**Background**

Coastguards and land forces need to watch a stretch of border or coast all day from a short, plain strip. We want an unmanned reconnaissance aeroplane that carries a stabilised camera and sends live video to a ground station. The maker is a light-metal fabrication shop with a small crew of fitters. It has no fibre lay-up and cannot pay for matched steel press tools.

**Goals**

- Carry up to 90 kg of payload under the forward fuselage, on a 28 V supply.
- See all round, from straight down to 15° above level, turning at 50°/s or more.
- Stay up 8 hours on petrol with a camera of about 35 kg, loitering at no more than 140 km/h.
- Hold height after one engine fails.
- Come down slowly, away from any runway, if power or control is lost.
- Keep the video link on any heading.

**Constraints**

- 12 aircraft a year.
- Take-off mass up to 800 kg.
- Hangar space: 10 m span, 8 m length, 2.1 m height.
- Dismantled, it travels in standard 20-foot containers: 5.9 m long inside, door 2.34 m wide and 2.28 m high.
- 3 g in flight and touchdown at 2 m/s of sink, both without permanent set.
- The strip is short. A 12 mm arresting cable is held 80 mm above it, and stops the aircraft at up to 1 g.
- Rain, dust, salt air, petrol spills, -20 to +45 °C.
- Ground crew must be able to stop the engines from outside.
- Cost aim: €150,000 for each airframe without engines, cameras, radios and autopilot, and no more than €60,000 in all for forming tools.

**Design reasoning**

**Two engines on one line**

I design to 730 kg, below the 800 kg allowed, and size the cooling at a loiter of 36 m/s (130 km/h). One engine must then hold height. With a lift-to-drag ratio of 11 and a propeller efficiency of 0.7, both assumed, level flight takes 7.16 kN / 11 × 36 m/s / 0.7 = 33 kW. Two 47 kW petrol V-twins cover that singly, before the dead propeller's drag is counted.

Engines on the wings would stand at least 1.05 m out, so that 1.4 m propellers clear the fuselage. A failure then leaves about 960 N·m of yaw close to the ground, and fuel and exhaust sit beyond the wing joint. One big pusher fails the one-engine rule. I put one engine in the nose and one in the tail of a short fuselage. The rear propeller forces the tail onto two booms 1,800 mm apart, which leaves 900 - 45 - 700 = 155 mm beside the blades.

Both ends get the same cowling shape, so one set of formers serves both. The rear engine sits in poor air and needs a scoop. At 36 m/s, 0.4 kg/s needs 91 cm², and the scoop's mouth gives about 110 cm².

**A nine-metre wing through a container door**

The wing has 8.2 m². A one-piece wing can't travel, so it parts 975 mm from the centreline. At 3 g each outer panel brings 37% of the lift, 8.0 kN, acting 1.6 m out: 12.8 kN·m. Fork lugs and pins at the spar's 120 mm depth would each see 107 kN. I use a tongue of 7075 box, 59 × 107 × 6, sliding into the centre spar on wear pads 440 mm apart. The inner pads take 30 kN, and the tongue's weakest section, at its bolt hole, bends at 13.0 kN·m / 43,500 mm³ = 299 MPa. One M10 bolt holds each panel, and a drag pin fixes its angle.

The centre spar is a 70 × 120 × 5 box of 7075. The fuselage hangs from it in two saddles whose bolts pass beside it, so the spar has no hole where it bends most. There it sees 19.6 kN·m / 57,100 mm³ = 343 MPa, ignoring relief from the wing's own weight. Yield is about 500 MPa.

The skins are 0.5 mm aluminium. Using 0.8 mm would add 13 kg over 16.4 m². The cost aim decides their shape: hull, wing and control surfaces curve one way only, so they are laser-cut and rolled without tools. Only cowlings, the hump and the tail skins are pressed, with a rubber pad over a single former. Ribs are mostly laser-cut phenolic laminate. Spars and longerons are mostly sawn tube, and the outer wing spars are 5 mm sheet bent on the brake. Blisters, duct and most end caps of the tail surfaces are printed in nylon powder, because twelve sets a year never pay for an injection mould. The radome must pass radio waves, so it is vacuum-drawn polycarbonate.

**Arriving at 2 m/s and stopping on a cable**

Touchdown brings 730 × 2² / 2 = 1,460 J. Telescopic main legs need seals, bearings and dampers on each side. One 90 × 22 mm spring bow of 42CrMo4 at 48 HRC does the job as a single bent bar. If bow and tyre together give 100 mm, each wheel sees 14.6 kN. The bow then carries 14.6 kN × 507 mm / 7,260 mm³ = 1,020 MPa at its clamp, under a yield of about 1,400. Its bolts stand beside it. The nose leg slides 40 mm on a coil spring and damper, then meets a rubber stop.

The cable makes wheel brakes unnecessary. A hook under the belly drops 40° and brings its point to 30 mm above the ground, below the 80 mm cable. At 1 g the 14 mm shank carries 7.2 kN / 154 mm² = 47 MPa, and up to 7.2 kN × 8 mm / 269 mm³ = 214 MPa of bending if the cable sits 8 mm off its line. Its actuator yields when the shoe rides the strip.

For loss of control I buy a 730 kg parachute with an ejector. At 5 g it pulls 36 kN. Four 25 kN legs run to lugs on both centre spars, ahead of the centre of gravity and behind it. With full payload the front pair takes 90%, about 16 kN a leg.

**What turns, and what turns it**

One servo type moves every surface and the nose wheel, at 32 N·m held. Hinge moments come from assumed coefficients.

- Elevator: 0.18 × 794 Pa × 0.39 m² × 0.29 m = 16 N·m at 36 m/s, against 28 available.
- Flap at 40° and 30 m/s: 0.4 × 551 × 0.465 × 0.22 = 23 N·m, against 48.
- Aileron about 7 against 45, rudder about 10 against 25.
- Steering at rest with full payload: the wheel touches the ground 59 mm behind the steering axis, so scrubbing it sideways takes up to 0.8 × 1.29 kN × 59 mm = 61 N·m, against 32 held and 64 at peak. The nose wheel is therefore steered only while rolling.

The camera ball has frameless motors on both axes and a slip ring, so pan is endless. Reaching 60°/s in 0.3 s takes 0.35 kg·m² × 3.5 rad/s² = 1.2 N·m, and the pan motor gives 1.4. Pan runs on a crossed-roller ring, tilt on two thin ball bearings. A fixed antenna would either waste power all round or lose the station in a turn. A small array therefore turns in the radome on a mast, through a 4:1 spur pair that gives 1 N·m against less than 0.1 for its inertia.

**Fuel, current and air in one hull**

The moulded polyethylene tank lies under the wing, so burning its 174 litres moves the centre of gravity only about 20 mm. Quarter-inch hose feeds a pump for each engine, passes each firewall in a steel union and runs on in fire sleeve. Heavy power cables pass the tank outside the right longeron, and thin cables run under its floor. Wing looms run along the main spars and tail looms inside the booms, with a connector at each wing joint. Two 50 A alternators and a battery feed one fused 28 V board. The flight load is 47 A, so one alternator can carry it. A switch on either side of the nose stops both engines from outside.

**Order of work**

The frame is bonded round the closed tank, and the hull then comes on from below. Gear, engines on their trusses, turret and trays follow, then centre wing, booms, outer panels and tail. Each engine leaves with its truss on four M10 bolts. The turret comes down whole, and avionics lift out under screwed covers.

**Check against the brief**

- Payload 90 kg: met at 3 g in the deck, but not at touchdown. Its rubber buffers are to be tested. Each deck arm carries 662 N × 163 mm / 767 mm³ = 141 MPa, under a yield of about 240. Touchdown brings 2 × 14.6 kN / 7.16 kN + 1 = 5.1 g and so about 240 MPa: the 10 mm deck must be thicker. With full payload, fuel must drop to 100 kg to stay within 730 kg, or to about 80 kg if the metal parts come out heavy.
- 28 V supply: met, with the payload fused at 30 A. With one alternator out, only 3 A are left over in flight, so the load must be measured before release.
- View: missed except near the beam. The camera turns at 60°/s and tilts from straight down to 20° up, but dead ahead the belly hides whatever is more than about 3° above level. Just behind the beam the wing hides whatever is more than about 8° above level. Gear, hook and air scoop hide some bearings lower down. A turret that lowers in flight would clear the belly, but it adds mass and a mechanism that can stick before landing. Will the buyer accept turning the aircraft to bring the target abeam instead?
- 8 hours: to be tested. 125 kg at about 10 kg/h suggests 12 h before climb and reserve.
- Loiter speed: to be tested. At 36 m/s and full mass the lift coefficient is 1.1, close enough to the stall that some flap may be wanted.
- One engine: to be tested, with the dead propeller windmilling.
- Parachute descent and link on all headings: to be tested.
- Take-off mass: met. I estimate 575 kg dry and 700 kg fuelled. The metal parts may add 4%, giving 722 kg. Fuelling stops at 730 kg, against 800 allowed.
- Hangar: met. Span is 8.95 m over the lamps, length 6.98 m, height 1.87 m, within 10, 8 and 2.1 m.
- Container: met. The longest piece is the fuselage, 4.64 m with propellers on, about 2.0 m wide and 1.87 m high, for 5.9 m inside and a door of 2.34 × 2.28 m.
- 3 g: met on paper in tongue and centre spar, against about 500 MPa. Where the tongue's pads press on the spar I estimate 370 MPa, so this joint gets a load test. The outer spars, of weaker 6061-T6, and their bond to the tongue still need a sum.
- 2 m/s of sink: missed in the turret deck with full payload, until it is thicker. The rest is to be tested by drop.
- Arresting cable at 1 g: strength met in the shank, with 261 MPa against about 900 for tempered 42CrMo4. Its welds, pin and pylon are yet to be calculated. The catch is to be tested. Without brakes, a missed catch needs a proven go-around.
- Short strip: take-off run not worked out. The buyer must give the strip's length.
- Weather: to be tested. The camera ball is gasketed, with desiccant breathers.
- Outside stop: to be tested. The switch draws in relays that cut the supply of both engines, so a broken lead would disable a single one. There are therefore two, left and right, each with its own lead and fuse, and both are tried before each flight. Each has a pole on either side of the relays' coils, so one short between two wires can't stop the engines in the air.
- Cost: not costed. Rolled skins, shared cowling formers, sawn tube and printed small parts serve it. Airframe, forming tools and the hours for 12 aircraft a year must be priced before release.

Two weak spots stay open. The slender booms bend, so stability falls from about 13% of the mean chord at 36 m/s to 6% at 55 m/s. Their stiffness must be measured, and thicker tubes fitted if less is left. The control surfaces carry no balance weights and rely on stiff servos and rods, so a ground vibration test and a flutter calculation from it come before first flight. The calculation must cover a loose rod too, and any surface that isn't safe gets balance weights ahead of its hinge; at the tail these need ballast in the nose, or they eat into the 6%.

Open points, not yet in the model that follows:


- Flutter: holds up release until the calculation is done and any weights it asks for are fitted.
- View: holds up release until the buyer has answered.
- Turret deck: holds up release until it is thicker.

design.py (build123d, millimetres) builds the pieces and their assembly, and ends with product, the parts list, where each made piece names the folder of its shop programs. Its other words: bodies: what moves as one, the first standing still; joins: how the copies of a body hold; joints: a tree, each at 0 in the pose drawn; stops: copies that meet at the end of a range; loops: pins that close a linkage; couples: gears, screws, belts and cables; rolls: how it runs on the floor; springs: their two ends; cables: drawn only; order: each copy with the way it comes from, and how far; show: about six seconds of the product at work; along: threaded on before the wire is fixed; yearly: how many are made in a year; spec: the ratings, loads, sizes and flows of such a product; drives: what moves each axis; tools: tool points with their payload; balances: it walks, flies, swims or balances. Part 1 of 7:

FILE: design.py
"""Hunter: a twin-boom, push-pull reconnaissance aeroplane. x points forward from the middle between the firewalls, y to the left, z up from the runway."""
import cmath
import math
from collections import defaultdict, namedtuple
from contextlib import contextmanager
from functools import cache

from build123d import *


# ---------------------------------------------------------------- sizes of the skin
BOND = 0.1  # bond line between a skin and what it lies on
SEAM = 0.075  # half the bond line between two shells
SKIN_PLAY = 0.04  # a formed skin may come so much thicker
RUN_OUT = 25  # a body runs on so far past the edge at which its shell is trimmed

# Fuselage
FIREWALL_X = 1426
BELLY_Z, BELLY_Y, BELLY_BLEND = 635, 235, 30
CHINE_Z, CHINE_Y, CHINE_BLEND = 930, 295, 10
SIDE_LEAN = 17  # of the sides above the chine
HULL_RIM_Z, COVER_RIM_Z = 915, 1036
DECK_Z, DECK_BLEND = 1162, 42
HOOD_X, HOOD_Z = 1137, 1238
CROWN_Z, CROWN_BLEND = 1280, 58  # the top at both firewalls
HULL_WALL, COVER_WALL, FORMED_WALL = 0.8, 0.8, 3  # the last is that of the radome and the wheel shells
COVER_GAP, HOOD_SEAM_Z = 1.5, 1150
MAST_DECK = (510, 620)

# Cowling: control points of its lines, from the firewall to the inlet
INLET_X = 2170
COWL_X = (FIREWALL_X, 1770, 2068, INLET_X)
COWL_KEEL_Z = (BELLY_Z, BELLY_Z, 765, 1060)
COWL_KEEL_VEE = (0, 0, 26, 34)
COWL_BELLY_Y = (BELLY_Y, BELLY_Y, 236, 226)
COWL_CHINE_Y = (CHINE_Y, CHINE_Y, 285, 238)
COWL_CHINE_Z = (CHINE_Z, CHINE_Z, 1030, 1192)
COWL_CROWN_Z = (CROWN_Z, CROWN_Z, 1385, 1365, 1296)
COWL_SHOULDER_Y = (188, 188, 205, 200)
COWL_SEAMS = (888, 1203)

# Wing
SPAN_Y, JOINT_Y, TIP_CAP = 4450, 975, 30
WING_Z, DIHEDRAL = 1066, 1.65  # the flat underside
ROOT_LE, ROOT_CHORD, TIP_LE, TIP_CHORD = 42, 1080, -52, 670
PANEL = SPAN_Y - JOINT_Y
SKIN_WALL, SHELL_WALL = 0.5, 2  # the sheet of wing, tail and control surfaces, and their nylon tips
# The aerofoil in parts of the chord: (behind the leading edge, above the underside)
FOIL_NOSE, FOIL_FLAT = (0.037, 0.052), 0.18  # between these heights the upper skin laps over the lower one
FOIL_FRONT = ((0, FOIL_NOSE[1]), (0, 0.1), (0.13, 0.15), (0.3, 0.15))
FOIL_REAR = ((0.3, 0.15), (0.55, 0.15), (0.8, 0.073), (1, 0.0075))
HINGE_PART, COVE_TOP, COVE_FOOT = 0.74, 0.686, 0.671
COVE_FLANGE, COVE_BEND = 0.73, 12  # the lower skin ends there, under the upper one
HINGE_DROP = 18
FLAP_SPAN, AILERON_SPAN = (12, 2118), (2126, 3436)  # along the hinge line
FLAP_SHORT = 55  # at its outer end the flap stops so far short of the aileron's trailing edge
FLAP_BACK, AILERON_BACK = (14, 21), (13.5, 16)  # slopes of the two flats into which a sheet bends a twisted back
SURFACE_LEAN, SURFACE_BENDS = 15.5, (12, 22, 100)  # of a flap's or aileron's front; radii at its foot, at its top and in its back
EDGE_R, END_R = 4, 3  # trailing edges, and the ends of elevators and rudders
HEM, HEM_ROOM = 5.5, 14  # a surface's skin closes on a hem in its trailing edge
ROOT_TE, CENTRE_SEAM_Y = ROOT_LE - ROOT_CHORD, 610
SKIN_TE = ROOT_TE + 2
# The hump on the centre wing, as control points: x, half width at the foot and at the shoulder, height, blend, and how far the foot is sunk
HUMP = ((ROOT_TE, -750, -430, -250), (251, 200, 165, 85), (188, 165, 85, 25), (214, 214, 218, 154), (58, 58, 60, 20), (0, 0, 0, 0, 0, 16))

# Booms and tail
BOOM_Y, BOOM_D, BOOM_SLOPE = 900, 90, 1.4
TAIL_LE, TAIL_Z, TAIL_DEEP, TAIL_TIP_Y = -3985, 1045, 83, 1370
TAIL_NOSE, TAIL_TAPER_X = 120, -4298
ELEVATOR_X, ELEVATOR_R, ELEVATOR_CHORD, ELEVATOR_CUT = -4350, 33, 290, 100
FIN_Y, FIN_LEAN, FIN_DEEP, FIN_NOSE = 1440, 15, 73, 90
FIN_FOOT, FIN_HEAD, RUDDER_TOP = -180, 648, 790  # along the fin, from the tailplane
FIN_FOOT_LE, FIN_HEAD_LE = -4120, -4113
RUDDER_X, RUDDER_R, RUDDER_CHORD, RUDDER_NOTCH = -4330, 31, 278, 540
INSET = SKIN_WALL + BOND
TAIL_HALF, FIN_HALF = TAIL_DEEP / 2 + INSET, FIN_DEEP / 2 + INSET
NOSE_LAP, FIN_SET_BACK = 5, 0.75  # in the tail's leading edges each skin passes the middle so far, and the inner one is set back
LUG_THICK, END_PLAY, END_FLOAT = 10, 1.2, 5  # the float lets an elevator or rudder grow with heat and wet
ELEVATOR_HINGES_Y, HINGE_NOTCH = (155, 1265), (9, 24)  # half width and depth of a notch; with the bushes at its ends these hold an elevator straight
ELEVATOR_SKIN, RUDDER_SKIN, CAP_NECK = (180, 1240), (-130, 520), 20  # between the nylon caps that hold the bushes, whose necks are bonded into it
SHROUD = 14  # the skins end so far ahead of a round-nosed surface's axis

# Radome and wheel shells
RADOME_X, RADOME_Z, RADOME_R, RADOME_HIGH = 416, 1655, 245, 46
CONE_R, NECK_R, NECK_Z = 128, 57, 1450
SPAT_NOSE, SPAT_TAIL, SPAT_HIGH, SPAT_HALF, SPAT_DRAFT = 212, -292, 186, 74, 3

SIDES = {"Left": 1, "Right": -1}
X, Y, Z = Vector(1, 0, 0), Vector(0, 1, 0), Vector(0, 0, 1)
BASE = (Align.CENTER, Align.CENTER, Align.MIN)
TOP = (Align.CENTER, Align.CENTER, Align.MAX)


def sin(degrees):
    return math.sin(math.radians(degrees))


def cos(degrees):
    return math.cos(math.radians(degrees))


def tan(degrees):
    return math.tan(math.radians(degrees))


# ---------------------------------------------------------------- lofted bodies
# A section is a list of runs, anticlockwise; a run is the control points of a line or Bezier curve, as complex numbers.
def bezier(points, t):
    while len(points) > 1:
        points = [a + (b - a) * t for a, b in zip(points, points[1:])]
    return points[0]


def unit(z):
    return z / abs(z)


def blended(corners):
    """The section of a polygon whose corners (u, v, reach) are blended over that reach."""
    points = [complex(u, v) for u, v, _ in corners]
    bends = [[p + unit(points[k - 1] - p) * c[2], p, p + unit(points[(k + 1) % len(points)] - p) * c[2]] for k, (p, c) in enumerate(zip(points, corners))]
    return [run for bend, after in zip(bends, bends[1:] + bends[:1]) for run in (bend, [bend[2], after[0]])]


def both_sides(corners):
    """The corners of the half at u > 0, rising, and their mirror images."""
    return [*corners, *((-u, *rest) for u, *rest in reversed(corners) if u)]


def contour(section, s, wall, point, closed=True):
    """The wire of section(s), a wall's thickness inside the surface. section gives (station, runs); point(u, v, station) lays it in space."""
    (here, runs), (ahead, after), (behind, before) = section(s), section(s + 1e-4), section(s - 1e-4)
    rows = []
    for run, a, b in zip(runs, after, before):
        count, row = {2: 1, 3: 6, 4: 12}[len(run)], []
        for t in (k / count for k in range(count + 1)):
            inward = unit(bezier([q - p for p, q in zip(run, run[1:])], t)) * 1j
            slope = ((bezier(a, t) - bezier(b, t)) / inward).real / (ahead - behind)
            row.append(bezier(run, t) + inward * wall * math.hypot(1, slope))
        rows.append(row)
    edges = []
    for row, following in zip(rows, [*rows[1:], rows[0] if closed else rows[-1][-1:]]):
        ends = [row[-1]] if abs(row[-1] - following[0]) > 0.5 else []  # a sharp corner is closed by a line
        spots = [Vector(point(p.real, p.imag, here)) for p in row[:-1] + ends + following[:1]]
        curve = spots[:len(row)]
        edges.append(Edge.make_line(*curve) if len(row) == 2 else Edge.make_spline(curve, parameters=list(range(len(row)))))
        if ends:
            edges.append(Edge.make_line(*spots[-2:]))
    return Wire(edges)


def across_x(u, v, s):
    return s, u, v


def across_y(u, v, s):
    return u, s, v


def across_z(u, v, s):
    return u, v, s


def lofted(section, first, last, count, wall, point):
    return Solid.make_loft([contour(section, first + (last - first) * k / (count - 1), wall, point) for k in range(count)], count == 2)


def sheeted(section, first, last, count, wall, point):
    """A bent sheet, whose outside is the open section."""
    def edge(s):
        outside, inside = (contour(section, s, depth, point, False).order_edges() for depth in (0, wall))
        return Wire([*outside, Edge.make_line(outside[-1] @ 1, inside[-1] @ 1), *inside[::-1], Edge.make_line(inside[0] @ 0, outside[0] @ 0)])
    return Solid.make_loft([edge(first + (last - first) * k / (count - 1)) for k in range(count)], count == 2)


def arc(centre, radius, start, turn):
    """As runs; the angles are in radians."""
    count = math.ceil(abs(turn) / 2)
    spokes, lead = [cmath.rect(radius, start + turn * k / count) for k in range(count + 1)], 4j / 3 * math.tan(turn / count / 4)
    return [[centre + a, centre + a * (1 + lead), centre + b * (1 - lead), centre + b] for a, b in zip(spokes, spokes[1:])]


def in_corner(before, corner, after, radius):
    """The centre of the circle that rounds it."""
    a, b = unit(before - corner), unit(after - corner)
    return corner + (a + b) * radius / abs((a / b).imag)


def drawn_round(circles):
    """The section round these circles (centre, radius), which follow each other anticlockwise."""
    pairs, runs = list(zip(circles, circles[1:] + circles[:1])), []
    normals = [cmath.phase(b - a) - math.acos((r - s) / abs(b - a)) for (a, r), (b, s) in pairs]
    for ((a, r), (b, s)), start, end in zip(pairs, normals[-1:] + normals, normals):
        runs += [*arc(a, r, start, (end - start) % math.tau), [a + cmath.rect(r, end), b + cmath.rect(s, end)]]
    return runs


def hemmed(circles):
    """The same as an open section: it begins with a hem round the first circle."""
    runs = drawn_round(circles)
    foot, (ahead, end) = runs[2][0], runs[-1]
    hem = [[foot + (p - foot) * (1 - INSET / 2 / EDGE_R) for p in run] for run in runs[:2]]
    return [[hem[0][0] + unit(ahead - end) * HEM, hem[0][0]], *hem, *runs[2:]]


def block(x=(-6000, 6000), y=(-6000, 6000), z=(-6000, 6000)):
    (x0, x1), (y0, y1), (z0, z1) = sorted(x), sorted(y), sorted(z)
    return Solid.make_box(x1 - x0, y1 - y0, z1 - z0, Plane((x0, y0, z0)))


def outline(points):
    """The face of a polygon; a third number rounds that corner."""
    face = Face(Wire.make_polygon([(u, v, 0) for u, v, *_ in points]))
    for u, v, *radius in points:
        if radius:
            face = face.fillet_2d(radius[0], [min(face.vertices(), key=lambda corner: math.hypot(corner.X - u, corner.Y - v))])
    return face if face.normal_at().Z > 0 else -face


def prism(points, plane, depth, inset=0):
    """A polygon on the plane, drawn in by inset and extruded."""
    wire = outline(points).outer_wire()
    return Solid.extrude(plane * Face(wire.offset_2d(-inset) if inset else wire), plane.z_dir * depth)


def sided(place, side):
    """The place itself on the left, its mirror image on the right."""
    plane = Plane(place)
    flip = lambda v: Vector(v.X, v.Y * side, v.Z)
    return Plane(flip(plane.origin), flip(plane.x_dir), flip(plane.z_dir)).location


def handed(shape, side):
    return shape if side > 0 else shape.mirror(Plane.XZ)


def side_y(z):
    """Half the width of the fuselage at that height."""
    return CHINE_Y - (z - CHINE_Z) * tan(SIDE_LEAN) if z > CHINE_Z else BELLY_Y + (CHINE_Y - BELLY_Y) * (z - BELLY_Z) / (CHINE_Z - BELLY_Z)


def fuselage_runs(top, blend, narrow=1):
    return blended(both_sides([(BELLY_Y * narrow, BELLY_Z, BELLY_BLEND), (CHINE_Y * narrow, CHINE_Z, CHINE_BLEND), (side_y(top) * narrow, top, blend)]))


def deck_section(x):
    return x, fuselage_runs(DECK_Z, DECK_BLEND)


def hood_section(x):
    return x, fuselage_runs(HOOD_Z + (CROWN_Z - HOOD_Z) * (x - HOOD_X) / (FIREWALL_X - HOOD_X), CROWN_BLEND)


def crown_section(x):
    return x, fuselage_runs(CROWN_Z, CROWN_BLEND)


def cowl_section(u):
    keel = bezier(COWL_KEEL_Z, u)
    return bezier(COWL_X, u), blended(both_sides([
        (0, keel, 25),
        (bezier(COWL_BELLY_Y, u), keel + bezier(COWL_KEEL_VEE, u), bezier((BELLY_BLEND, BELLY_BLEND, 85, 48), u)),
        (bezier(COWL_CHINE_Y, u), bezier(COWL_CHINE_Z, u), bezier((CHINE_BLEND, CHINE_BLEND, 14, 22), u)),
        (bezier(COWL_SHOULDER_Y, u), bezier(COWL_CROWN_Z, u), bezier((CROWN_BLEND, CROWN_BLEND, 200, 62), u))]))


def between_rims(runs, rim):
    """A part of the fuselage's section, with its first and last side cut at that height."""
    edge = complex(math.copysign(side_y(rim), runs[0][0].real), rim)
    return [[edge, runs[0][1]], *runs[1:-1], [runs[-1][0], -edge.conjugate()]]


def hull_section(x):
    _, runs = deck_section(x)
    return x, between_rims(runs[-3:] + runs[:2], HULL_RIM_Z)


@cache
def cowl_body(wall=0):
    return lofted(cowl_section, -0.025, 1.04, 22, wall, across_x)


def leading_edge(y):
    return ROOT_LE + (TIP_LE - ROOT_LE) * y / PANEL


def chord(y):
    return ROOT_CHORD + (TIP_CHORD - ROOT_CHORD) * y / PANEL


def foil_part(part):
    """Where the rear curve of the aerofoil passes that part of the chord: its parameter."""
    t = 0.5
    for _ in range(40):
        t += part - bezier([a for a, _ in FOIL_REAR], t)
    return t


def foil_top(x, y):
    """Height of the upper skin over the underside, behind the crest."""
    return chord(y) * bezier([h for _, h in FOIL_REAR], foil_part((leading_edge(y) - x) / chord(y)))


def foil_runs(y, end, back=0):
    """The aerofoil at y along the panel: its nose from the underside round to that part of the chord on top. back: how far the nose is set back."""
    at = lambda part, high: complex(leading_edge(y) - part * chord(y), high * chord(y))
    nose = lambda *points: [at(*p) - back for p in points]
    rear, t = [at(*p) for p in FOIL_REAR], foil_part(end)
    return at, [nose((FOIL_FLAT, 0), (0.06, 0), (0, 0.005), (0, FOIL_NOSE[0])), nose(*((0, high) for high in FOIL_NOSE)),
                nose(*FOIL_FRONT[:2]) + [at(*p) for p in FOIL_FRONT[2:]], [bezier(rear[:k + 1], t) for k in range(4)]]


def centre_upper_section(y):
    at, (_, lap, *runs) = foil_runs(0, 1.025)
    return y, [[at(1.025, -0.03), at(0, -0.03)], [at(0, -0.03), lap[1]], *runs]


def root_section(y):
    return y, foil_runs(0, (ROOT_LE - SKIN_TE) / ROOT_CHORD)[1][1:]


def centre_lower_section(y):
    _, (nose, lap, *_) = foil_runs(0, 0.5, INSET)
    return y, [[complex(SKIN_TE), nose[0]], nose, lap]


def upper_section(y):
    return y, foil_runs(y, HINGE_PART)[1][1:]


COVE_UP = unit(complex(COVE_FOOT - COVE_TOP, 0.1))  # along the cove's wall, as x + i z


def lower_section(y):
    """The lower skin turns up as the wall of the cove, and its flange under the upper skin closes the wing's box."""
    at, (nose, lap, *_) = foil_runs(y, 0.5, INSET)
    ahead, end = (foil_runs(y, part)[1][-1][-1] for part in (COVE_TOP, COVE_FLANGE))
    foot, forward = at(COVE_FOOT, 0), unit(ahead - end)
    end -= forward * 1j * (INSET + SKIN_WALL)
    top = foot + COVE_UP * ((end - foot) / forward).imag / (COVE_UP / forward).imag
    bend, = arc(in_corner(end, top, foot, COVE_BEND), COVE_BEND, cmath.phase(forward * 1j), cmath.phase(-COVE_UP / forward))
    corner = [foot + COVE_UP * 0.032 * chord(y), foot, foot + 0.032 * chord(y)]
    return y, [[end, bend[0]], bend, [bend[-1], corner[0]], corner, [corner[2], nose[0]], nose, lap]


PANEL_PLACE = Location((0, JOINT_Y, WING_Z), (DIHEDRAL, 0, 0))
HINGE_X = ROOT_LE - HINGE_PART * ROOT_CHORD
HINGE_SWEEP = math.degrees(math.atan((TIP_LE - HINGE_PART * TIP_CHORD - HINGE_X) / PANEL))
HINGE_LINE = Location((HINGE_X, 0, -HINGE_DROP), (0, 0, -HINGE_SWEEP))  # in the panel
CENTRE_PLACE = Pos(0, 0, WING_Z)
BOOM_LINE = Location((TAIL_LE, BOOM_Y, TAIL_Z), (0, -BOOM_SLOPE, 0))
TAIL_PLACE = Pos(0, 0, TAIL_Z)
FIN_PLACE = Location((0, FIN_Y, TAIL_Z), (FIN_LEAN, 0, 0))


def surface_circles(s, short, back):
    """A flap or aileron at s along the hinge line, about its axis: its trailing edge, the foot and the top of its front, and the bend in its back."""
    y = s * cos(HINGE_SWEEP)
    c, high = chord(y), foil_top(leading_edge(y) - HINGE_PART * chord(y), y) + 0.004 * chord(y) - 4
    aft = (1 - HINGE_PART) * c - short * (s - FLAP_SPAN[0]) / (FLAP_SPAN[1] - FLAP_SPAN[0])
    apex, foot = complex(EDGE_R - aft - EDGE_R / tan(back[1] / 2), HINGE_DROP), complex(0.042 * c, HINGE_DROP)
    top = foot + complex(-tan(SURFACE_LEAN), 1) * high
    bend = apex + complex(1, tan(back[1])) * (high - (top - apex).real * tan(back[0])) / (tan(back[1]) - tan(back[0]))
    ring = [bend, apex, foot, top, bend, apex]
    return [(in_corner(*ring[k:k + 3], radius), radius) for k, radius in enumerate((EDGE_R, *SURFACE_BENDS))]


def tip_section(y):
    at, runs = foil_runs(y, 0.98)
    top, low = runs[-1][-1], at(0.98, 0)
    way = unit(top - runs[-1][-2])
    return y, [[low, at(FOIL_FLAT, 0)], *runs, [top, top + way * 6, low - 6, low]]


@cache
def tip_body(wall=0):
    return lofted(tip_section, PANEL - TIP_CAP + wall, PANEL - wall, 2, wall, across_y)


def nose_runs(nose, length, half, aft, back):
    """A symmetric nose, set back so far, and the flat flank behind it."""
    tip = nose - back
    curve = [complex(tip, NOSE_LAP + 0.5), complex(tip, 0.5 * half), complex(nose - 0.45 * length, half), complex(nose - length, half)]
    return [curve, [curve[-1], complex(aft, half)]]


def symmetric(runs):
    return [*runs, *([p.conjugate() for p in reversed(run)] for run in reversed(runs))]


def lapped(runs):
    """Both flanks, and the flat between them on which their skins lap."""
    return [[runs[0][0].conjugate(), runs[0][0]], *symmetric(runs)]


def tail_section(y, back=0):
    aft = ELEVATOR_X + SHROUD
    taper = [complex(TAIL_TAPER_X, TAIL_HALF), complex(aft + 12, TAIL_HALF), complex(aft - 16, ELEVATOR_R)]
    return y, lapped([*nose_runs(TAIL_LE, TAIL_NOSE, TAIL_HALF, TAIL_TAPER_X, back), taper])


def fin_edge(z):
    return TAIL_LE + ((FIN_HEAD_LE - TAIL_LE) * z / FIN_HEAD if z > 0 else (FIN_FOOT_LE - TAIL_LE) * z / FIN_FOOT)


def fin_section(z, like=None, back=FIN_SET_BACK):
    """The fin at z; like names a height on the same side of the kink."""
    like = like or z
    return z, lapped(nose_runs(TAIL_LE + (fin_edge(like) - TAIL_LE) * z / like, FIN_NOSE, FIN_HALF, RUDDER_X, back))


@cache
def fin_body(wall=0, back=0):
    kink = contour(lambda z: fin_section(z, -1, back), 0, wall, across_z)
    low, high = ([contour(lambda z: fin_section(z, back=back), end * k / count, wall, across_z) for k in range(1, count + 1)] for end, count in ((FIN_FOOT - 10 - bool(wall), 10), (FIN_HEAD + 10 + bool(wall), 20)))
    return Solid.make_loft([kink, *low]) + Solid.make_loft([kink, *high])


def nosed_circles(radius, length):
    """An elevator or rudder about its axis: its trailing edge and its nose."""
    return [(complex(EDGE_R - length), EDGE_R), (0j, radius)]


def trailing_runs(radius, length):
    """The flank of a round-nosed surface about its axis, from where it leaves the nose to the trailing edge."""
    lean = math.asin((radius - EDGE_R) / (length - EDGE_R))
    start, end = cmath.rect(radius, math.pi / 2 + lean), EDGE_R - length + cmath.rect(EDGE_R, math.pi / 2 + lean)
    return start, end


def round_nosed(radius, length, wall, plane, nose=None):
    """The face of an elevator or rudder; with nose, of a horn that reaches so far forward."""
    start, end = trailing_runs(radius, length)
    start, end = (p - unit(start) * wall for p in (start, end))
    pair = lambda p: (p.real, p.imag)
    with BuildSketch(plane) as outline:
        with BuildLine():
            Line(pair(start), pair(end))
            Line(pair(start.conjugate()), pair(end.conjugate()))
            ThreePointArc(pair(end), (wall - length, 0), pair(end.conjugate()))
            if nose:
                for way in (start, start.conjugate()):
                    Bezier(pair(way), pair(way + unit(way - (end if way == start else end.conjugate())) * 0.62 * nose), (nose - wall, 0.85 * way.imag), (nose - wall, 0))
            else:
                ThreePointArc(pair(start), (radius - wall, 0), pair(start.conjugate()))
        make_face()
    return outline.sketch.face()


def rounded(body, radius):
    """The body with all its sharp edges rounded."""
    normals = defaultdict(list)
    for face in body.faces():
        for edge in face.edges():
            normals[edge].append(face.normal_at(edge @ 0.5))
    return body.solid().fillet(radius, [edge for edge, ways in normals.items() if ways[0].get_angle(ways[-1]) > 20])


@cache
def elevator_body(wall=0):
    """Its z runs along the span."""
    root, half = LUG_THICK / 2 + END_PLAY, TAIL_TIP_Y - LUG_THICK - END_FLOAT
    wide, deep = HINGE_NOTCH
    notches = [corner for y in ELEVATOR_HINGES_Y for corner in ((60, y - wide), (-deep, y - wide, 5), (-deep, y + wide, 5), (60, y + wide))]
    plan = [(60, root), *notches, (60, half), (-30, half), (-ELEVATOR_CHORD - 10, half - ELEVATOR_CUT), (-ELEVATOR_CHORD - 10, root)]
    return rounded(Solid.extrude(round_nosed(ELEVATOR_R, ELEVATOR_CHORD, wall, Plane.XY), Z * TAIL_TIP_Y) & prism(plan, Plane.XZ.offset(-50), 100, wall), END_R - wall)


@cache
def rudder_body(wall=0):
    horn, aft, back = RUDDER_X - FIN_HEAD_LE, -RUDDER_CHORD - 10, -RUDDER_R - 5
    plan = [(aft, FIN_FOOT + 38), (-30, FIN_FOOT + 8), (60, FIN_FOOT + 8), (60, RUDDER_NOTCH - 2), (back, RUDDER_NOTCH - 2, 5), (back, FIN_HEAD + 3, 5),
            (10 - horn, FIN_HEAD + 3), (10 - horn, RUDDER_TOP - 68), (60, RUDDER_TOP), (-40, RUDDER_TOP), (aft, RUDDER_TOP - 10)]
    split = (RUDDER_NOTCH + FIN_HEAD) / 2
    low = Solid.extrude(round_nosed(RUDDER_R, RUDDER_CHORD, wall, Plane.XY.offset(split)), -Z * 900)
    high = Solid.extrude(round_nosed(RUDDER_R, RUDDER_CHORD, wall, Plane.XY.offset(split), -horn), Z * 300)
    return rounded((low + high) & prism(plan, Plane.XZ.offset(-50), 100, wall), END_R - wall)


def tunnel(radius, length, dive=0):
    """A ridge over a boom along +x, with drafted flanks; dive draws its far end down."""
    wires = []
    for x, drop in ((0, 0), (length, dive)):
        a, b = Vector(x, radius * cos(12), radius * sin(12) - drop), Vector(x, -radius * cos(12), radius * sin(12) - drop)
        foot = Vector(0, 62 * tan(12), -62)
        low = a + foot, b + Vector(0, -foot.Y, foot.Z)
        wires.append(Wire([Edge.make_three_point_arc(a, (x, 0, radius - drop), b), Edge.make_line(b, low[1]), Edge.make_line(low[1], low[0]), Edge.make_line(low[0], a)]))
    return Solid.make_loft(wires, True)


def hump_section(u):
    """The hump flares into the skin, and sinks into it at its nose."""
    x, foot, shoulder, top, blend, sink = (bezier(line, u) for line in HUMP)
    skin = foil_top(x, 0) - sink
    return x, blended(both_sides([(foot + 24, skin - 40, 8), (foot + 24, skin - 5, 8), (foot, skin + 0.5, 12), (shoulder, top, blend)]))


@cache
def hump_body(wall=0):
    """The centre wing under the hump's skin."""
    reach = CENTRE_SEAM_Y + RUN_OUT + bool(wall)
    return lofted(centre_upper_section, -reach, reach, 2, wall, across_y) + lofted(hump_section, -0.022, 1, 24, wall, across_x)


@cache
def tail_body(face, wall=0):
    """The tailplane, with low ridges over the booms on its upper (1) or lower (-1) face."""
    reach = TAIL_TIP_Y + RUN_OUT + bool(wall)
    ridges = [TAIL_PLACE.inverse() * sided(BOOM_LINE, side) * Rot(0, 0, 180) * Rot(90 - 90 * face, 0, 0) * Pos(-12, 0, 0) for side in SIDES.values()]
    radius = BOOM_D / 2 + 3.5 - wall
    ridge = tunnel(radius, 165).fuse(Pos(165, 0, 0) * tunnel(radius, 110, 18))
    return lofted(lambda y: tail_section(y, INSET * (face < 0)), -reach, reach, 2, wall, across_y).fuse(*(at * ridge for at in ridges))


def radome_body(upper, wall=0):
    """Half the radome about its rim; the lower half runs into the cone."""
    r, high, run = RADOME_R - wall, RADOME_HIGH - wall, 8 + bool(wall)
    with BuildPart() as body:
        with BuildSketch(Plane.XZ) as outline:
            if upper:
                Polygon((0, -run), (r + run * tan(4), -run), (r - (high - 4) * tan(4), high - 4), (0, high + 3), align=None)
            else:
                lean = math.atan((CONE_R - NECK_R) / (RADOME_Z - RADOME_HIGH - NECK_Z))
                cone = lambda z: NECK_R + (z + RADOME_Z - NECK_Z) * math.tan(lean) - wall / math.cos(lean)
                low = NECK_Z - RADOME_Z - run
                Polygon((0, low), (cone(low), low), (cone(-high), -high), (r - high * tan(4), -high), (r + run * tan(4), run), (0, run), align=None)
            fillet(outline.vertices().filter_by(lambda v: v.X > CONE_R + 20).sort_by(lambda v: abs(v.Y))[-1], 38 - wall)
        revolve(axis=Axis.Z)
    return body.part


@cache
def spat_body(wall=0):
    """A wheel shell over its rim, about the axle."""
    def flank(y):
        foot, crest = -12 - bool(wall), complex(25, SPAT_HIGH)
        return y, [[complex(SPAT_NOSE + 1.5, foot), complex(SPAT_NOSE - 8, 0.58 * SPAT_HIGH), complex(135, SPAT_HIGH), crest],
                   [crest, complex(-110, SPAT_HIGH), complex(SPAT_TAIL + 45, 0.6 * SPAT_HIGH), complex(SPAT_TAIL - 6, foot)]]
    half = lambda z: SPAT_HALF - z * tan(SPAT_DRAFT) - wall / cos(SPAT_DRAFT)
    with BuildPart() as body:
        add(lofted(flank, -100, 100, 2, wall, across_y))
        add(prism([(half(-40), -40), (half(220), 220), (-half(220), 220), (-half(-40), -40)], Plane.YZ.offset(-400), 800), mode=Mode.INTERSECT)
        fillet([e for e in body.edges() if e.bounding_box().size.Z > 100], 44 - wall)
    return body.part


# ---------------------------------------------------------------- skins and shells
# The skins are aluminium sheet, deburred by hand, etched, primed and bonded to the frame and along their laps with petrol-proof epoxy. The flush rivets that keep the laps from peeling are left out
# Only the radome, which must pass radio waves, and the wheel shells are plastic.
LEVEL, INVERTED = Location(), Rot(180, 0, 0)
TO_LEFT, TO_RIGHT = Rot(-90, 0, 0), Rot(90, 0, 0)
FAR = 6000
Skin = namedtuple("Skin", "section span count wall point side", defaults=(SKIN_WALL, across_y, 1))


def cover(section, x0, x1, rim=COVER_RIM_Z):
    return Skin(lambda x: (x, between_rims(section(x)[1][3:8], rim)), (x0, x1), 2, COVER_WALL, across_x)


def surface_skin(span, *shape):
    return Skin(lambda s: (s, hemmed(surface_circles(s, *shape))), span, 6)


def nosed_skin(span, radius, length, point):
    return Skin(lambda s: (s, hemmed(nosed_circles(radius, length))), span, 2, point=point)


# What curves one way only is rolled.
LEFT_SKINS = {"root skin": Skin(root_section, (CENTRE_SEAM_Y + 0.4, JOINT_Y), 2),
              "upper skin": Skin(upper_section, (5.5, PANEL - TIP_CAP - 0.5), 36), "lower skin": Skin(lower_section, (2, PANEL - TIP_CAP - 0.5), 36),
              "flap": surface_skin(FLAP_SPAN, FLAP_SHORT, FLAP_BACK), "aileron": surface_skin(AILERON_SPAN, 0, AILERON_BACK),
              "elevator": nosed_skin(ELEVATOR_SKIN, ELEVATOR_R, ELEVATOR_CHORD, across_y), "rudder": nosed_skin(RUDDER_SKIN, RUDDER_R, RUDDER_CHORD, across_z)}
ROLLED = {
    "Hull": Skin(hull_section, (-FIREWALL_X, FIREWALL_X), 2, HULL_WALL, across_x),
    "Payload cover": cover(deck_section, ROOT_LE + 10 + COVER_GAP, MAST_DECK[0] - COVER_GAP),
    "Mast deck": cover(deck_section, *MAST_DECK),
    "Avionics cover": cover(deck_section, MAST_DECK[1] + COVER_GAP, HOOD_X - COVER_GAP),
    "Hood": cover(hood_section, HOOD_X, FIREWALL_X - 0.5, HOOD_SEAM_Z + 1),
    "Parachute cover": cover(crown_section, 0.5 - FIREWALL_X, ROOT_TE - 8.5),
    "Centre lower skin": Skin(centre_lower_section, (-JOINT_Y, JOINT_Y), 2),
    **{f"{hand} {name}": skin._replace(side=side) for hand, side in SIDES.items() for name, skin in LEFT_SKINS.items()},
}


def rolled(name):
    section, span, count, wall, point, side = ROLLED[name]
    return handed(sheeted(section, *span, count, wall, point), side)


# The other shells are pressed with a rubber pad, or drawn down by vacuum, on a former.
# Each: its body (outside, or inside a wall), its wall, the frame in which it is formed (z is the pull), and what it is trimmed to in that frame.
def cheek(side):
    return cowl_body, COVER_WALL, TO_LEFT if side > 0 else TO_RIGHT, block(x=(FIREWALL_X + 1, INLET_X), y=[-side * z for z in COWL_SEAMS], z=(SEAM, FAR))


def cowl_cap(y0, y1):
    return cowl_body, COVER_WALL, LEVEL, block(x=(FIREWALL_X + 1, INLET_X), y=(y0, y1), z=(COWL_SEAMS[1] + 1, FAR))


def tail_skin(face):
    """The trim skims the flat of its leading edge, and opens the ridges."""
    nose = TAIL_LE - INSET * (face < 0) - 0.01
    return lambda wall: tail_body(face, wall), SKIN_WALL, LEVEL if face > 0 else INVERTED, block(x=(ELEVATOR_X + SHROUD, nose), y=(-TAIL_TIP_Y, TAIL_TIP_Y), z=(-NOSE_LAP, FAR))


def fin_skin(face, back):
    return lambda wall: fin_body(wall, back), SKIN_WALL, TO_LEFT if face > 0 else TO_RIGHT, block(x=(RUDDER_X + SHROUD, 0), y=(-face * FIN_FOOT, -face * FIN_HEAD), z=(-NOSE_LAP, FAR))


BOWL = cowl_body, COVER_WALL, INVERTED, block(x=(FIREWALL_X + 1, FAR), z=(2 * SEAM - COWL_SEAMS[0], FAR))
HUMP_TRIM = [(SKIN_TE, 0), (ROOT_LE + 1, FOIL_NOSE[0] * ROOT_CHORD), (ROOT_LE + 1, FAR), (SKIN_TE, FAR)]
PRESSED = {
    "Front bowl": BOWL, "Rear bowl": BOWL,
    "Left cheek": cheek(1), "Right cheek": cheek(-1),
    "Cowling cap": cowl_cap(-FAR, FAR), "Left cap half": cowl_cap(SEAM, FAR), "Right cap half": cowl_cap(-FAR, -SEAM),
    "Hump skin": (hump_body, SKIN_WALL, LEVEL, prism(HUMP_TRIM, Plane.XZ.offset(-CENTRE_SEAM_Y), 2 * CENTRE_SEAM_Y)),
    "Tailplane upper skin": tail_skin(1), "Tailplane lower skin": tail_skin(-1),
    **{f"{name} fin {half} skin": fin_skin(side * face, back) for name, side in SIDES.items() for half, face, back in (("outer", 1, 0), ("inner", -1, FIN_SET_BACK))},
}
SPAT = spat_body, FORMED_WALL, LEVEL, block(z=(0, FAR))
FORMED = {
    "Radome top": (lambda wall: radome_body(True, wall), FORMED_WALL, LEVEL, block(z=(SEAM, FAR))),
    "Radome base": (lambda wall: radome_body(False, wall), FORMED_WALL, INVERTED, block(z=(SEAM, RADOME_Z - NECK_Z - BOND))),
    "Left spat": SPAT, "Right spat": SPAT,
}
SHELLS = PRESSED | FORMED


def shell(name):
    """The trimmed shell, in the frame in which it is formed."""
    body, wall, frame, trim = SHELLS[name]
    return (frame.inverse() * body(0) & trim) - frame.inverse() * body(wall)


# ---------------------------------------------------------------- the build record: pieces, their places and holes, joins and the order of work
ALUMINIUM, SHEET_ALUMINIUM, STEEL, STAINLESS, LAMINATE = "aluminium 6061-T6", "aluminium 5052-H32", "structural steel S355", "stainless steel 304", "phenolic laminate"
SPAR_ALUMINIUM, ALLOY_STEEL = "aluminium 7075-T6", "alloy steel 42CrMo4"
GREY, PALE, DARK, BLACK = "#97a3a5 paint", "#cfcfc4 paint", "#55595c paint", "#1c1c1e paint"
BARE, PRIMER, RESIN, BRIGHT = "aluminium", "#a8b078 paint", "#7a5a36 plastic", "stainless steel"
PITCH = {3: 0.5, 4: 0.7, 5: 0.8, 6: 1, 8: 1.25, 10: 1.5, 12: 1.75, 20: 1.5, 30: 1.5, 130: 4}
CLEARANCE = {3: 3.4, 4: 4.5, 4.2: 4.8, 5: 5.5, 6: 6.6, 8: 9, 10: 11, 12: 13.5}
TAPPING_D, TAPPING_PILOT, CLINCH_HOLE, GROMMET_HOLE = 4.2, 3.3, 5.4, 16

PIECES, PLACES, HOLES, BODIES = {}, defaultdict(list), defaultdict(dict), {"airframe": []}
JOINS, JOINTS, LOOPS, COUPLES, STOPS, SPRINGS, DRIVES, CABLES, STEPS = [], [], [], [], [], [], [], [], [[]]
Bore = namedtuple("Bore", "at way d depth finish")  # finish: None, "tap" or "ream"


class Copy(str):
    """The name of a copy, which knows its piece and its place."""


def made(material, finish, *names, **more):
    for name in names:
        PIECES[name] = {"folder": name.lower().replace(" ", "_"), "material": material, "finish": finish, **more}


def bought(name, sold_as, material=None, finish=None, grams=None, **more):
    PIECES[name] = {key: value for key, value in dict(bought=sold_as, material=material, finish=finish, grams=grams, **more).items() if value}
    return name


def pair(name):
    return [f"{hand} {name}" for hand in SIDES]


def side_of(name):
    return SIDES.get(name.split()[0], 1)


def listed(vector):
    return [round(v, 5) for v in Vector(vector)]


def facing(point, normal, x_dir=None):
    return Plane(origin=point, x_dir=x_dir, z_dir=normal).location


def axis_of(place):
    return Plane(place).z_dir


def thread(d, start, end, male=False):
    return {"male": male, "d": d, "pitch": PITCH[d], "from": listed(start), "to": listed(end)}


def copy(piece, place, body="airframe", **joins):
    PLACES[piece].append(place)
    new = Copy(f"{piece}-{len(PLACES[piece])}")
    new.piece, new.place = piece, place
    BODIES.setdefault(body, []).append(new)
    for kind, others in joins.items():
        JOINS.extend([new, other, kind] for other in ([others] if isinstance(others, str) else others))
    return new


def step(copies, way=None, travel=0, **more):
    STEPS[-1].append({"put": list(copies), **({"from": listed(Vector(way).normalized()), "travel": travel} if way else {}), **more})


@contextmanager
def group(name, way, travel, path=None):
    """What is put inside is built aside, and then comes in as one."""
    STEPS.append([])
    yield
    steps = STEPS.pop()
    STEPS[-1].append({"group": name, "steps": steps})
    step(["@" + name], **({"path": path} if path else {"way": way, "travel": travel}))


def own_hole(piece, seat, d, depth, finish=None, above=2):
    """A hole down the seat's axis, in the piece's own coordinates."""
    bore = Bore(seat.position + axis_of(seat) * above, -axis_of(seat), d, depth + above, finish)
    key = (*(round(v, 1) + 0 for v in (*seat.position, *bore.way)), d)
    if key not in HOLES[piece] and finish == "tap" and "bought" in PIECES[piece]:
        PIECES[piece].setdefault("threads", []).append(thread(d, seat.position, bore.at + bore.way * bore.depth))
    HOLES[piece].setdefault(key, bore)


def hole(copies, seat, *size, **more):
    """The same, through copies where they stand."""
    for one in [copies] if isinstance(copies, str) else copies:
        own_hole(one.piece, one.place.inverse() * seat, *size, **more)


def cutters(piece):
    tools = []
    for at, way, d, depth, finish in HOLES[piece].values():
        tools.append(Solid.make_cylinder(d / 2, depth, Plane(at, z_dir=way)))
        if finish == "tap":  # the core hole goes three pitches deeper
            tools.append(Solid.make_cylinder((d - PITCH[d]) / 2, 3 * PITCH[d], Plane(at + way * depth, z_dir=way)))
    return tools


def drill(piece):
    """The holes that screws, pins and cables ask of this piece."""
    if HOLES[piece]:
        add(cutters(piece), mode=Mode.SUBTRACT)

class Jig:
    """A frame in which the left side is laid out; on the right it gives the mirror image."""

    def __init__(self, frame=Location(), side=1, body="airframe"):
        self.frame, self.side, self.body = frame, side, body
        self.hand = "Left" if side > 0 else "Right"

    def __call__(self, place=Location()):
        return sided(self.frame * place, self.side)

    def __mul__(self, place):
        return Jig(self.frame * place, self.side, self.body)

    def of(self, body):
        return Jig(self.frame, self.side, body)

    def flipped(self):
        """The same frame with its y turned round."""
        return Jig(sided(self.frame, -1), -self.side, self.body)

    def point(self, *spot):
        return self(Pos(*spot)).position

    def way(self, way):
        return self.point(Vector(way)) - self.point(0, 0, 0)

    def fit(self, piece, place=Location(), way=None, travel=0, **joins):
        new = copy(piece, self(place), self.body, **joins)
        step([new], way and self.way(way), travel)
        return new

    def fit_all(self, piece, places, way=None, travel=0, **joins):
        new = [copy(piece, self(place), self.body, **joins) for place in places]
        step(new, way and self.way(way), travel)
        return new

    def unit(self, parts, way=None, travel=0):
        """The parts (piece, place, body) of a bought unit, which go in together."""
        new = [copy(piece, self(place), body) for piece, place, body in parts]
        step(new, way and self.way(way), travel)
        return new

    def shell(self, name, travel=0, **joins):
        frame = sided(self.frame, self.side) * SHELLS[name][2]
        new = copy(name, frame, self.body, **joins)
        step([new], axis_of(frame), travel)
        return new

    def hole(self, copies, seat, d, depth, finish=None, above=2):
        hole(copies, self(seat), d, depth, finish, above)

    def fasten(self, name, seats, travel, singly=False):
        """Fasteners come in along their own axes; those that are parallel in one step, unless the room is tight."""
        rows = defaultdict(list)
        for seat in seats:
            rows[tuple(listed(axis_of(self(seat))))].append(copy(name, self(seat), self.body))
        for way, row in rows.items():
            for together in [[one] for one in row] if singly else [row]:
                step(together, way, travel)
        return [one for row in rows.values() for one in row]

    def screws(self, kind, d, length, seats, through, into=None, nut_at=None, grip=0, singly=False, access=0):
        """Screws through clearance holes, into a thread that begins after the grip, or with a lock nut at that depth. Each screw in a tapped hole has a locking patch.
        access: how far the seats lie under the mouths of their access holes."""
        name = f"{kind} M{d}x{length}".replace("M4.2", "4.2")
        if name not in PIECES:
            bought(name, f"{STANDARD[kind]} {name.split()[-1]}", finish=BRIGHT)
        for seat in seats:
            self.hole(through, seat, CLEARANCE[d], length, above=0.5)
            if into and kind == "Tapping screw":
                self.hole(into, seat, TAPPING_PILOT, length + 1, above=0)
            elif into:
                self.hole(into, seat * Pos(0, 0, -grip), d, length - grip + 2 * PITCH[d], "tap", above=0)
        new = self.fasten(name, seats, length + access + 10, singly)
        if nut_at:
            self.nuts(d, [seat * Pos(0, 0, -nut_at) * Rot(180, 0, 0) for seat in seats], length - nut_at + 5)
        return new

    def nuts(self, d, seats, travel):
        return self.fasten(bought(f"Nut M{d}", f"ISO7040 M{d}", finish=BRIGHT), seats, travel, True)

    def clinch_nuts(self, seats, sheet):
        """M4, pressed into the sheet's far face."""
        for seat in seats:
            self.hole(sheet, seat, CLINCH_HOLE, 3)
            self.fit(bought("Clinch nut", "CLINCH M4", finish=BRIGHT), seat, axis_of(seat), 5, press=sheet)

    def grommet(self, seat, sheets):
        self.hole(sheets, seat, GROMMET_HOLE, 12)
        self.fit("Grommet", seat, axis_of(seat), 10, glue=sheets[0])

    def hinge(self, name, on, at, axis, swing=None, **more):
        """On the right the axis is turned round, so that both sides move alike."""
        JOINTS.append({"name": name, "type": "hinge", "on": on, "moves": name, "at": listed(self.point(at)), "axis": listed(self.way(axis) * self.side),
                       **({"range": list(swing)} if swing else {}), **more})

    def loop(self, bodies, at, axis):
        LOOPS.append({"between": list(bodies), "at": listed(self.point(at)), "axis": listed(self.way(axis))})


def drive(joint, by, rated, peak, speed, **more):
    DRIVES.append({"joint": joint, "by": list(by), "rated": rated, "peak": peak, "speed": speed, **more})


def cable(d, *route, finish="black rubber"):
    """A route is its corners; after a corner may stand the body that carries it, or a list of the copies that are drilled on the way to it."""
    points, bodies = [], []
    for item in route:
        if isinstance(item, Vector):
            points.append(item)
            bodies.append("airframe")
        elif isinstance(item, str):
            bodies[-1] = item
        else:
            run = points[-1] - points[-2]
            hole(item, facing(points[-2], -run), d + 6, run.length, above=0)
    through, ways = [], [(b - a).normalized() for a, b in zip(points, points[1:])]
    for point, body, before, after in zip(points, bodies, [ways[0], *ways], [*ways, ways[-1]]):
        reach = 3.3 * d * math.tan(math.acos(min(1, before.dot(after))) / 2)
        for spot, way in ((point - before * reach, before), (point + after * reach, after))[:1 + (reach > 0.2)]:
            if not through or (spot - Vector(through[-1][1])).length > 0.5:
                through.append([body, listed(spot), listed(way)])
    CABLES.append({"d": d, "finish": finish, "through": through})


# ---------------------------------------------------------------- features that many pieces share
WORLD = Jig()
ALONG_X, ALONG_Y, UPSIDE_DOWN = Rot(0, 90, 0), Rot(-90, 0, 0), Rot(180, 0, 0)  # these turn z onto +x, +y and -z
AFT, INBOARD = Rot(0, -90, 0), Rot(90, 0, 0)  # and these onto -x and -y


def corners(x, y):
    return [(a * x, b * y) for a in (-1, 1) for b in (-1, 1)]


def bolt_circle(diameter, count, start=0):
    return [Rot(0, 0, start + k * 360 / count) * Pos(diameter / 2, 0, 0) for k in range(count)]


def turned(*points):
    """The half section (radius, height) of a turned piece."""
    return Plane.XZ * outline(points)


def flange(edge, length, thick, radius, leg, angle=90):
    """A bend and its leg. edge: its x runs along the sheet's edge, y out of the sheet, z from the inside face to the side that is bent to. leg: its outline from the bend on."""
    section = Face(Wire.make_polygon([(0, 0, 0), (length, 0, 0), (length, 0, -thick), (0, 0, -thick)]))
    axis = Axis((0, 0, radius), X)
    return [edge * part for part in (Solid.revolve(section, angle, axis), Solid.extrude(outline(leg), -Z * thick).rotate(axis, angle))]


def tab(length, reach, corner=4):
    return [(0, 0), (length, 0), (length, reach, corner), (0, reach, corner)]


def tube(outside, wall, length):
    """A round tube along z, from the origin."""
    with BuildSketch() as ring:
        Circle(outside / 2)
        Circle(outside / 2 - wall, mode=Mode.SUBTRACT)
    return Solid.extrude(ring.face(), Z * length)


def sleeve(bore, outside, length):
    r = outside / 2
    with BuildPart() as part:
        revolve(turned((bore / 2, 0), (r - 0.5, 0), (r, 0.5), (r, length - 0.5), (r - 0.5, length), (bore / 2, length)), Axis.Z)
    return part.part


def plan_of(section, s, wall):
    """The face of a lofted body's section, a wall's thickness inside it."""
    face = Face(contour(section, s, wall, lambda u, v, _: (u, v, 0)))
    return face if face.normal_at().Z > 0 else -face


def box_section(plane, width, height, wall):
    with BuildSketch(plane) as section:
        Rectangle(width, height)
        Rectangle(width - 2 * wall, height - 2 * wall, mode=Mode.SUBTRACT)
    return section.sketch


made(ALUMINIUM, GREY, *ROLLED)
made(SHEET_ALUMINIUM, GREY, *PRESSED)
made("PC", GREY, *FORMED)


@cache
def make_skin(name):
    with BuildPart() as part:
        add(rolled(name))
        drill(name)
    return part.part


@cache
def make_shell(name):
    with BuildPart() as part:
        add(shell(name))
        drill(name)
    return part.part


# ---------------------------------------------------------------- standard parts
STANDARD = {"Cap screw": "ISO4762", "Button screw": "ISO7380", "Tapping screw": "TAPPING"}
CAP_HEAD = {3: 5.5, 4: 7, 5: 8.5, 6: 10, 8: 13, 10: 16, 12: 18}
BUTTON_HEAD = {3: 5.7, 4: 7.6, 5: 9.5, 6: 10.5, 8: 14}
NUT = {4: (7, 5), 5: (8, 6), 6: (10, 7), 8: (13, 9.2), 10: (16, 11.5)}  # across flats, height
BEARINGS = {"32005": (25, 47, 15, 34), "6804": (20, 32, 7, 23.8), "6808": (40, 52, 7, 44)}  # bore, outside, width, inner ring
RACE_ANGLE = 16  # of the tapered roller bearings, which stand back to back
PRESS, THIN_PRESS = 0.03, 0.01  # interference of a bearing's ring or a bush, and of a thin-section bearing on its shaft, on the diameter
BUSHES = {6: (8, 4, 12, 1), 12: (14, 9, 20, 1), 38: (42, 32, 50, 2), 50: (55, 26, 63, 2)}  # bore: outside, length, flange, wall
for bore, (outside, length, *_) in BUSHES.items():
    bought(f"Bush {bore}", f"flanged composite bush {bore} x {outside} x {length}, steel with PTFE lining", "steel", "#8a7d6a plastic", round(bore * length * (outside - bore) * 0.015, 1))


GROMMETS = {"Grommet": (GROMMET_HOLE, 12), "Starter grommet": (24, 19), "Blind grommet": (24, 0)}  # hole and bore
for name, sizes in GROMMETS.items():
    bought(name, "flanged cable grommet for a hole of {}, bore {}".format(*sizes), "nylon", "#202020 plastic", 1)
bought("Jam nut", "ISO4032 M6", finish=BRIGHT)
ANCHOR_HIGH, ANCHOR_BASE = 5, (32, 16)
bought("Long anchor nut", "adhesive-bonded anchor nut M4, base {} x {}".format(*ANCHOR_BASE), STAINLESS, BRIGHT, 4, threads=[thread(4, Z * 0, Z * ANCHOR_HIGH)])


@cache
def make_grommet(name):
    r, bore = (size / 2 for size in GROMMETS[name])
    with BuildPart() as grommet:
        revolve(turned((bore, -7), (r - 0.5, -7), (r - 0.1, -6), (r - 0.1, 0), (r + 3, 0), (r + 3, 1.5), (bore + 1, 1.5), (bore, 0.5)), Axis.Z)
    return grommet.part


@cache
def make_jam_nut():
    with BuildPart() as nut:
        with BuildSketch():
            RegularPolygon(NUT[6][0] / 2, 6, major_radius=False)
            Circle(3, mode=Mode.SUBTRACT)
        extrude(amount=5.2)
    return nut.part


@cache
def make_anchor_nut():
    with BuildPart() as nut:
        with BuildSketch():
            SlotOverall(*ANCHOR_BASE, 90)
        extrude(amount=1)
        Cylinder(3.5, ANCHOR_HIGH, align=BASE)
        Hole(2)
    return nut.part


@cache
def make_clinch_nut():
    with BuildPart() as nut:
        revolve(turned((2, -0.9), (CLINCH_HOLE / 2, -0.9), (CLINCH_HOLE / 2, 0), (3.95, 0), (3.95, 2), (2, 2)), Axis.Z)
    return nut.part


@cache
def make_screw(name):
    d, length = (float(size) for size in name.split()[-1].lstrip("M").split("x"))
    with BuildPart() as screw:
        Cylinder(d / 2, length, align=TOP)
        chamfer(screw.edges().sort_by(Axis.Z)[0], d * (0.4 if name.startswith("Tapping") else 0.12))
        if name.startswith("Cap"):
            Cylinder(CAP_HEAD[d] / 2, d, align=BASE)
            high, key = d, 0.8 * d
        else:
            r, high, key = BUTTON_HEAD.get(d, 8) / 2, d * (0.55 if d in BUTTON_HEAD else 0.8), 0.6 * d
            revolve(turned((0, 0), (r, 0), (r, 0.2 * high), (0.8 * r, 0.7 * high), (0.42 * r, high), (0, high)), Axis.Z)
        with BuildSketch(Plane.XY.offset(high)):
            RegularPolygon(key / 2, 6, major_radius=False)
        extrude(amount=-0.55 * high, mode=Mode.SUBTRACT)
    return screw.part


@cache
def make_nut(name):
    d = int(name.split("M")[-1])
    flats, high = NUT[d]
    with BuildPart() as nut:
        with BuildSketch():
            RegularPolygon(flats / 2, 6, major_radius=False)
        extrude(amount=0.74 * high)
        Cylinder(0.47 * flats, high, align=BASE)
        Hole(d / 2)
    return nut.part


@cache
def make_bush(name):
    bore = int(name.split()[-1])
    outside, length, collar, wall = BUSHES[bore]
    with BuildPart() as bush:
        Cylinder((outside + PRESS) / 2, length - wall, align=TOP)
        chamfer(bush.edges().sort_by(Axis.Z)[0], 0.3)
        Cylinder(collar / 2, wall, align=BASE)
        Hole(bore / 2 + 0.03)
    return bush.part


@cache
def make_ring(name):
    """The inner ring of a bearing with its balls or rollers, or the outer ring."""
    _, size, which, _ = name.split()
    bore, outside, width, between = BEARINGS[size]
    taper, play = (width * tan(RACE_ANGLE), 0.03) if size == "32005" else (0, 0.2)
    edge, race = (bore / 2, between / 2) if which == "inner" else (outside / 2, between / 2 + play)
    with BuildPart() as ring:
        revolve(turned((edge, 0), (race, 0), (race + taper, width), (edge, width)), Axis.Z)
    return ring.part


def bearing(size, place, inner_body, outer_body):
    kind = {"6808": "deep-groove ball bearing 61808", "32005": "tapered roller bearing 32005"}.get(size)
    sold_as, material = ("sealed {}, {} x {} x {}".format(kind, *BEARINGS[size]), "bearing steel") if kind else (f"BEARING {size}", None)
    return [(bought(f"Bearing {size} {which} ring", sold_as, material, "chrome"), place, body) for which, body in (("inner", inner_body), ("outer", outer_body))]


# ---------------------------------------------------------------- servos and their rods
SERVO_NOSE, SERVO_TAIL, SERVO_HIGH, SERVO_DEEP, SERVO_BOSS = 22, 88, 46, 56, 22
SERVO_SCREWS, SERVO_BOLTS = ([(x, y) for x in row for y in (-16, 16)] for row in ((-20, -78), (-30, -66)))  # tapped in its face, and through its case
SERVO_SOCKET = (-40, 0, -SERVO_DEEP - 8)
ARM, ARM_SEAT, RIB = 65, 24, 6  # the rod runs ARM_SEAT from the servo's face
BALL_D, BALL_WIDE, ROD_END_REACH, ROD_END_TAPPED = 12.7, 9, 30, 12
RODS = {"Long rod": 280, "Short rod": 190}  # from eye to eye
HORN_FOOT, HORN_EYE, HORN_THICK, HORN_BEND, HORN_SCREWS, HORN_SCREW_Y = 50, (28, 36), 4, 4, (-11, 11), -19.5
HORN_RIB, HINGE_RIB, END_RIB, RIB_RIM, RIB_POST, RIB_TAIL = 12, 10, 4, 9, 36, 80  # the screws of a horn or hinge go into a post between the rib's windows, and its tail is solid
SURFACE_RIBS = {}  # the ribs of the control surfaces: the circles of the section, thickness, x of the post
BRACKET_BEND, WASHER = 3, 1.6
SERVO = "brushless servo actuator 28 V 5 A, gearbox 300:1, 32 N m held and 64 at peak, 210 degrees a second unloaded, absolute encoder, with arm"
ROD_END = "stainless rod end with PTFE liner, M6 female, bore 6"
bought("Servo case", SERVO, "aluminium", BLACK, 1150)
bought("Servo output", SERVO, "steel", BRIGHT, 110)
own_hole("Servo output", Pos(ARM, 0, ARM_SEAT - BALL_WIDE / 2), 6, 7.5, "tap")
bought("Rod end body", ROD_END, STAINLESS, BRIGHT, 19.6, threads=[thread(6, -Z * ROD_END_REACH, Z * (ROD_END_TAPPED - ROD_END_REACH))])
bought("Rod end ball", ROD_END, "bearing steel", "chrome", 5.4)
for rod, length in RODS.items():
    half = length / 2 - ROD_END_REACH + 10
    made(STAINLESS, BRIGHT, rod, threads=[thread(6, Z * half * end, Z * (half - 18) * end, True) for end in (-1, 1)])
made(STAINLESS, GREY, *pair("horn"))
bought("Washer", "ISO7089 M6", finish=BRIGHT)


@cache
def make_washer():
    with BuildPart() as washer:
        Cylinder(6, WASHER, align=BASE)
        Hole(3.2)
    return washer.part


@cache
def make_servo_case():
    with BuildPart() as case:
        with Locations(((SERVO_NOSE - SERVO_TAIL) / 2, 0, 0)):
            Box(SERVO_NOSE + SERVO_TAIL, SERVO_HIGH, SERVO_DEEP, align=TOP)
        fillet(case.edges().filter_by(Axis.Z), 5)
        Cylinder(SERVO_BOSS / 2, 9, align=BASE)
        with Locations(SERVO_SOCKET):
            Cylinder(8, 8, align=BASE)
        with Locations((0, 0, 9)):
            Hole(6.03, 30)
        drill("Servo case")
    return case.part


@cache
def make_servo_output():
    face = ARM_SEAT - BALL_WIDE / 2
    with BuildPart() as output:
        with BuildSketch(Plane.XY.offset(face - 1.5)):
            Circle(11)
            with Locations((ARM / 2, 0)):
                SlotCenterToCenter(ARM, 15)
        extrude(amount=-6)
        with Locations((0, 0, face - 2)):
            Cylinder(6, face + 18.9, align=TOP)
        with Locations((ARM, 0, face)):
            Cylinder(5, 2, align=TOP)
        drill("Servo output")
    return output.part


@cache
def make_rod_end_body():
    with BuildPart() as body:
        Cylinder(9, 6.75, rotation=(90, 0, 0))
        with Locations((0, 0, -ROD_END_REACH)):
            Cylinder(5, ROD_END_REACH - 7.7, align=BASE)
        with BuildSketch(Plane.XY.offset(-ROD_END_REACH)):
            RegularPolygon(5.5, 6, major_radius=False)
        extrude(amount=5)
        with Locations((0, 0, -ROD_END_REACH)):
            Cylinder(3, ROD_END_TAPPED, align=BASE, mode=Mode.SUBTRACT)
        Sphere(BALL_D / 2 + 0.03, rotation=(90, 0, 0), mode=Mode.SUBTRACT)
    return body.part


@cache
def make_rod_end_ball():
    with BuildPart() as ball:
        Sphere(BALL_D / 2, rotation=(90, 0, 0))
        Box(BALL_D + 1, BALL_WIDE, BALL_D + 1, mode=Mode.INTERSECT)
        Cylinder(3, BALL_WIDE, rotation=(90, 0, 0), mode=Mode.SUBTRACT)
    return ball.part


def rod_length(name):
    return RODS[name] - 2 * (ROD_END_REACH - 10)


@cache
def make_rod(name):
    with BuildPart() as rod:
        Cylinder(3, rod_length(name))
    return rod.part


@cache
def make_horn(name):
    """About the middle of its foot; the rod runs at y = 0."""
    half, low, face, (u, v) = HORN_FOOT / 2, HORN_THICK + HORN_BEND, -BALL_WIDE / 2 - HORN_THICK, HORN_EYE
    with BuildPart() as horn:
        with BuildSketch(Plane.XZ.offset(BALL_WIDE / 2)):
            with BuildLine():
                Polyline((u - 5, v + 5), (-half, low + 6), (-half, low), (half, low), (half, low + 6), (u + 7, v - 1))
                ThreePointArc((u + 7, v - 1), (u + 5, v + 5), (u - 5, v + 5))
            make_face()
        extrude(amount=HORN_THICK)
        add(flange(facing((half, face, low), -Y, -X), HORN_FOOT, HORN_THICK, HORN_BEND, tab(HORN_FOOT, 20)))
        if side_of(name) < 0:
            mirror(about=Plane.XZ, mode=Mode.REPLACE)
        drill(name)
    return horn.part


@cache
def make_surface_rib(name):
    circles, thick, post = SURFACE_RIBS[name]
    face = lambda circles, inset: plan_of(lambda s: (s, drawn_round(circles)), 0, inset)
    edge = circles[0][0]
    with BuildPart() as rib:
        with BuildSketch(Plane.XZ):
            add(face(circles, INSET))
            split(bisect_by=Plane.YZ.offset(edge.real - EDGE_R + HEM_ROOM))
            if post:
                x = edge.real + RIB_TAIL
                middle = face(circles, 0).intersect(Edge.make_line((x, -100), (x, 200))).edge().center()
                with BuildSketch(mode=Mode.SUBTRACT):
                    add(face([(complex(x, middle.Y), face(circles, 0).outer_wire().distance_to(middle)), *circles[1:3]], INSET + RIB_RIM))
                    with Locations((post, 0)):
                        Rectangle(RIB_POST, 400, mode=Mode.SUBTRACT)
        extrude(amount=thick / 2, both=True)
        drill(name)
    return rib.part


def in_plane(spot, angle=0):
    """A place in a linkage's plane: spot is x + i z, and the angle rises from x toward z."""
    return Location((spot.real, 0, spot.imag), (0, -angle, 0))


def spot_of(place):
    return complex(place.position.X, place.position.Z)


def servo_seat(deck):
    """The servo's face: its z is the shaft, which points along the linkage's y."""
    return deck * Pos(0, -ARM_SEAT, 0) * ALONG_Y
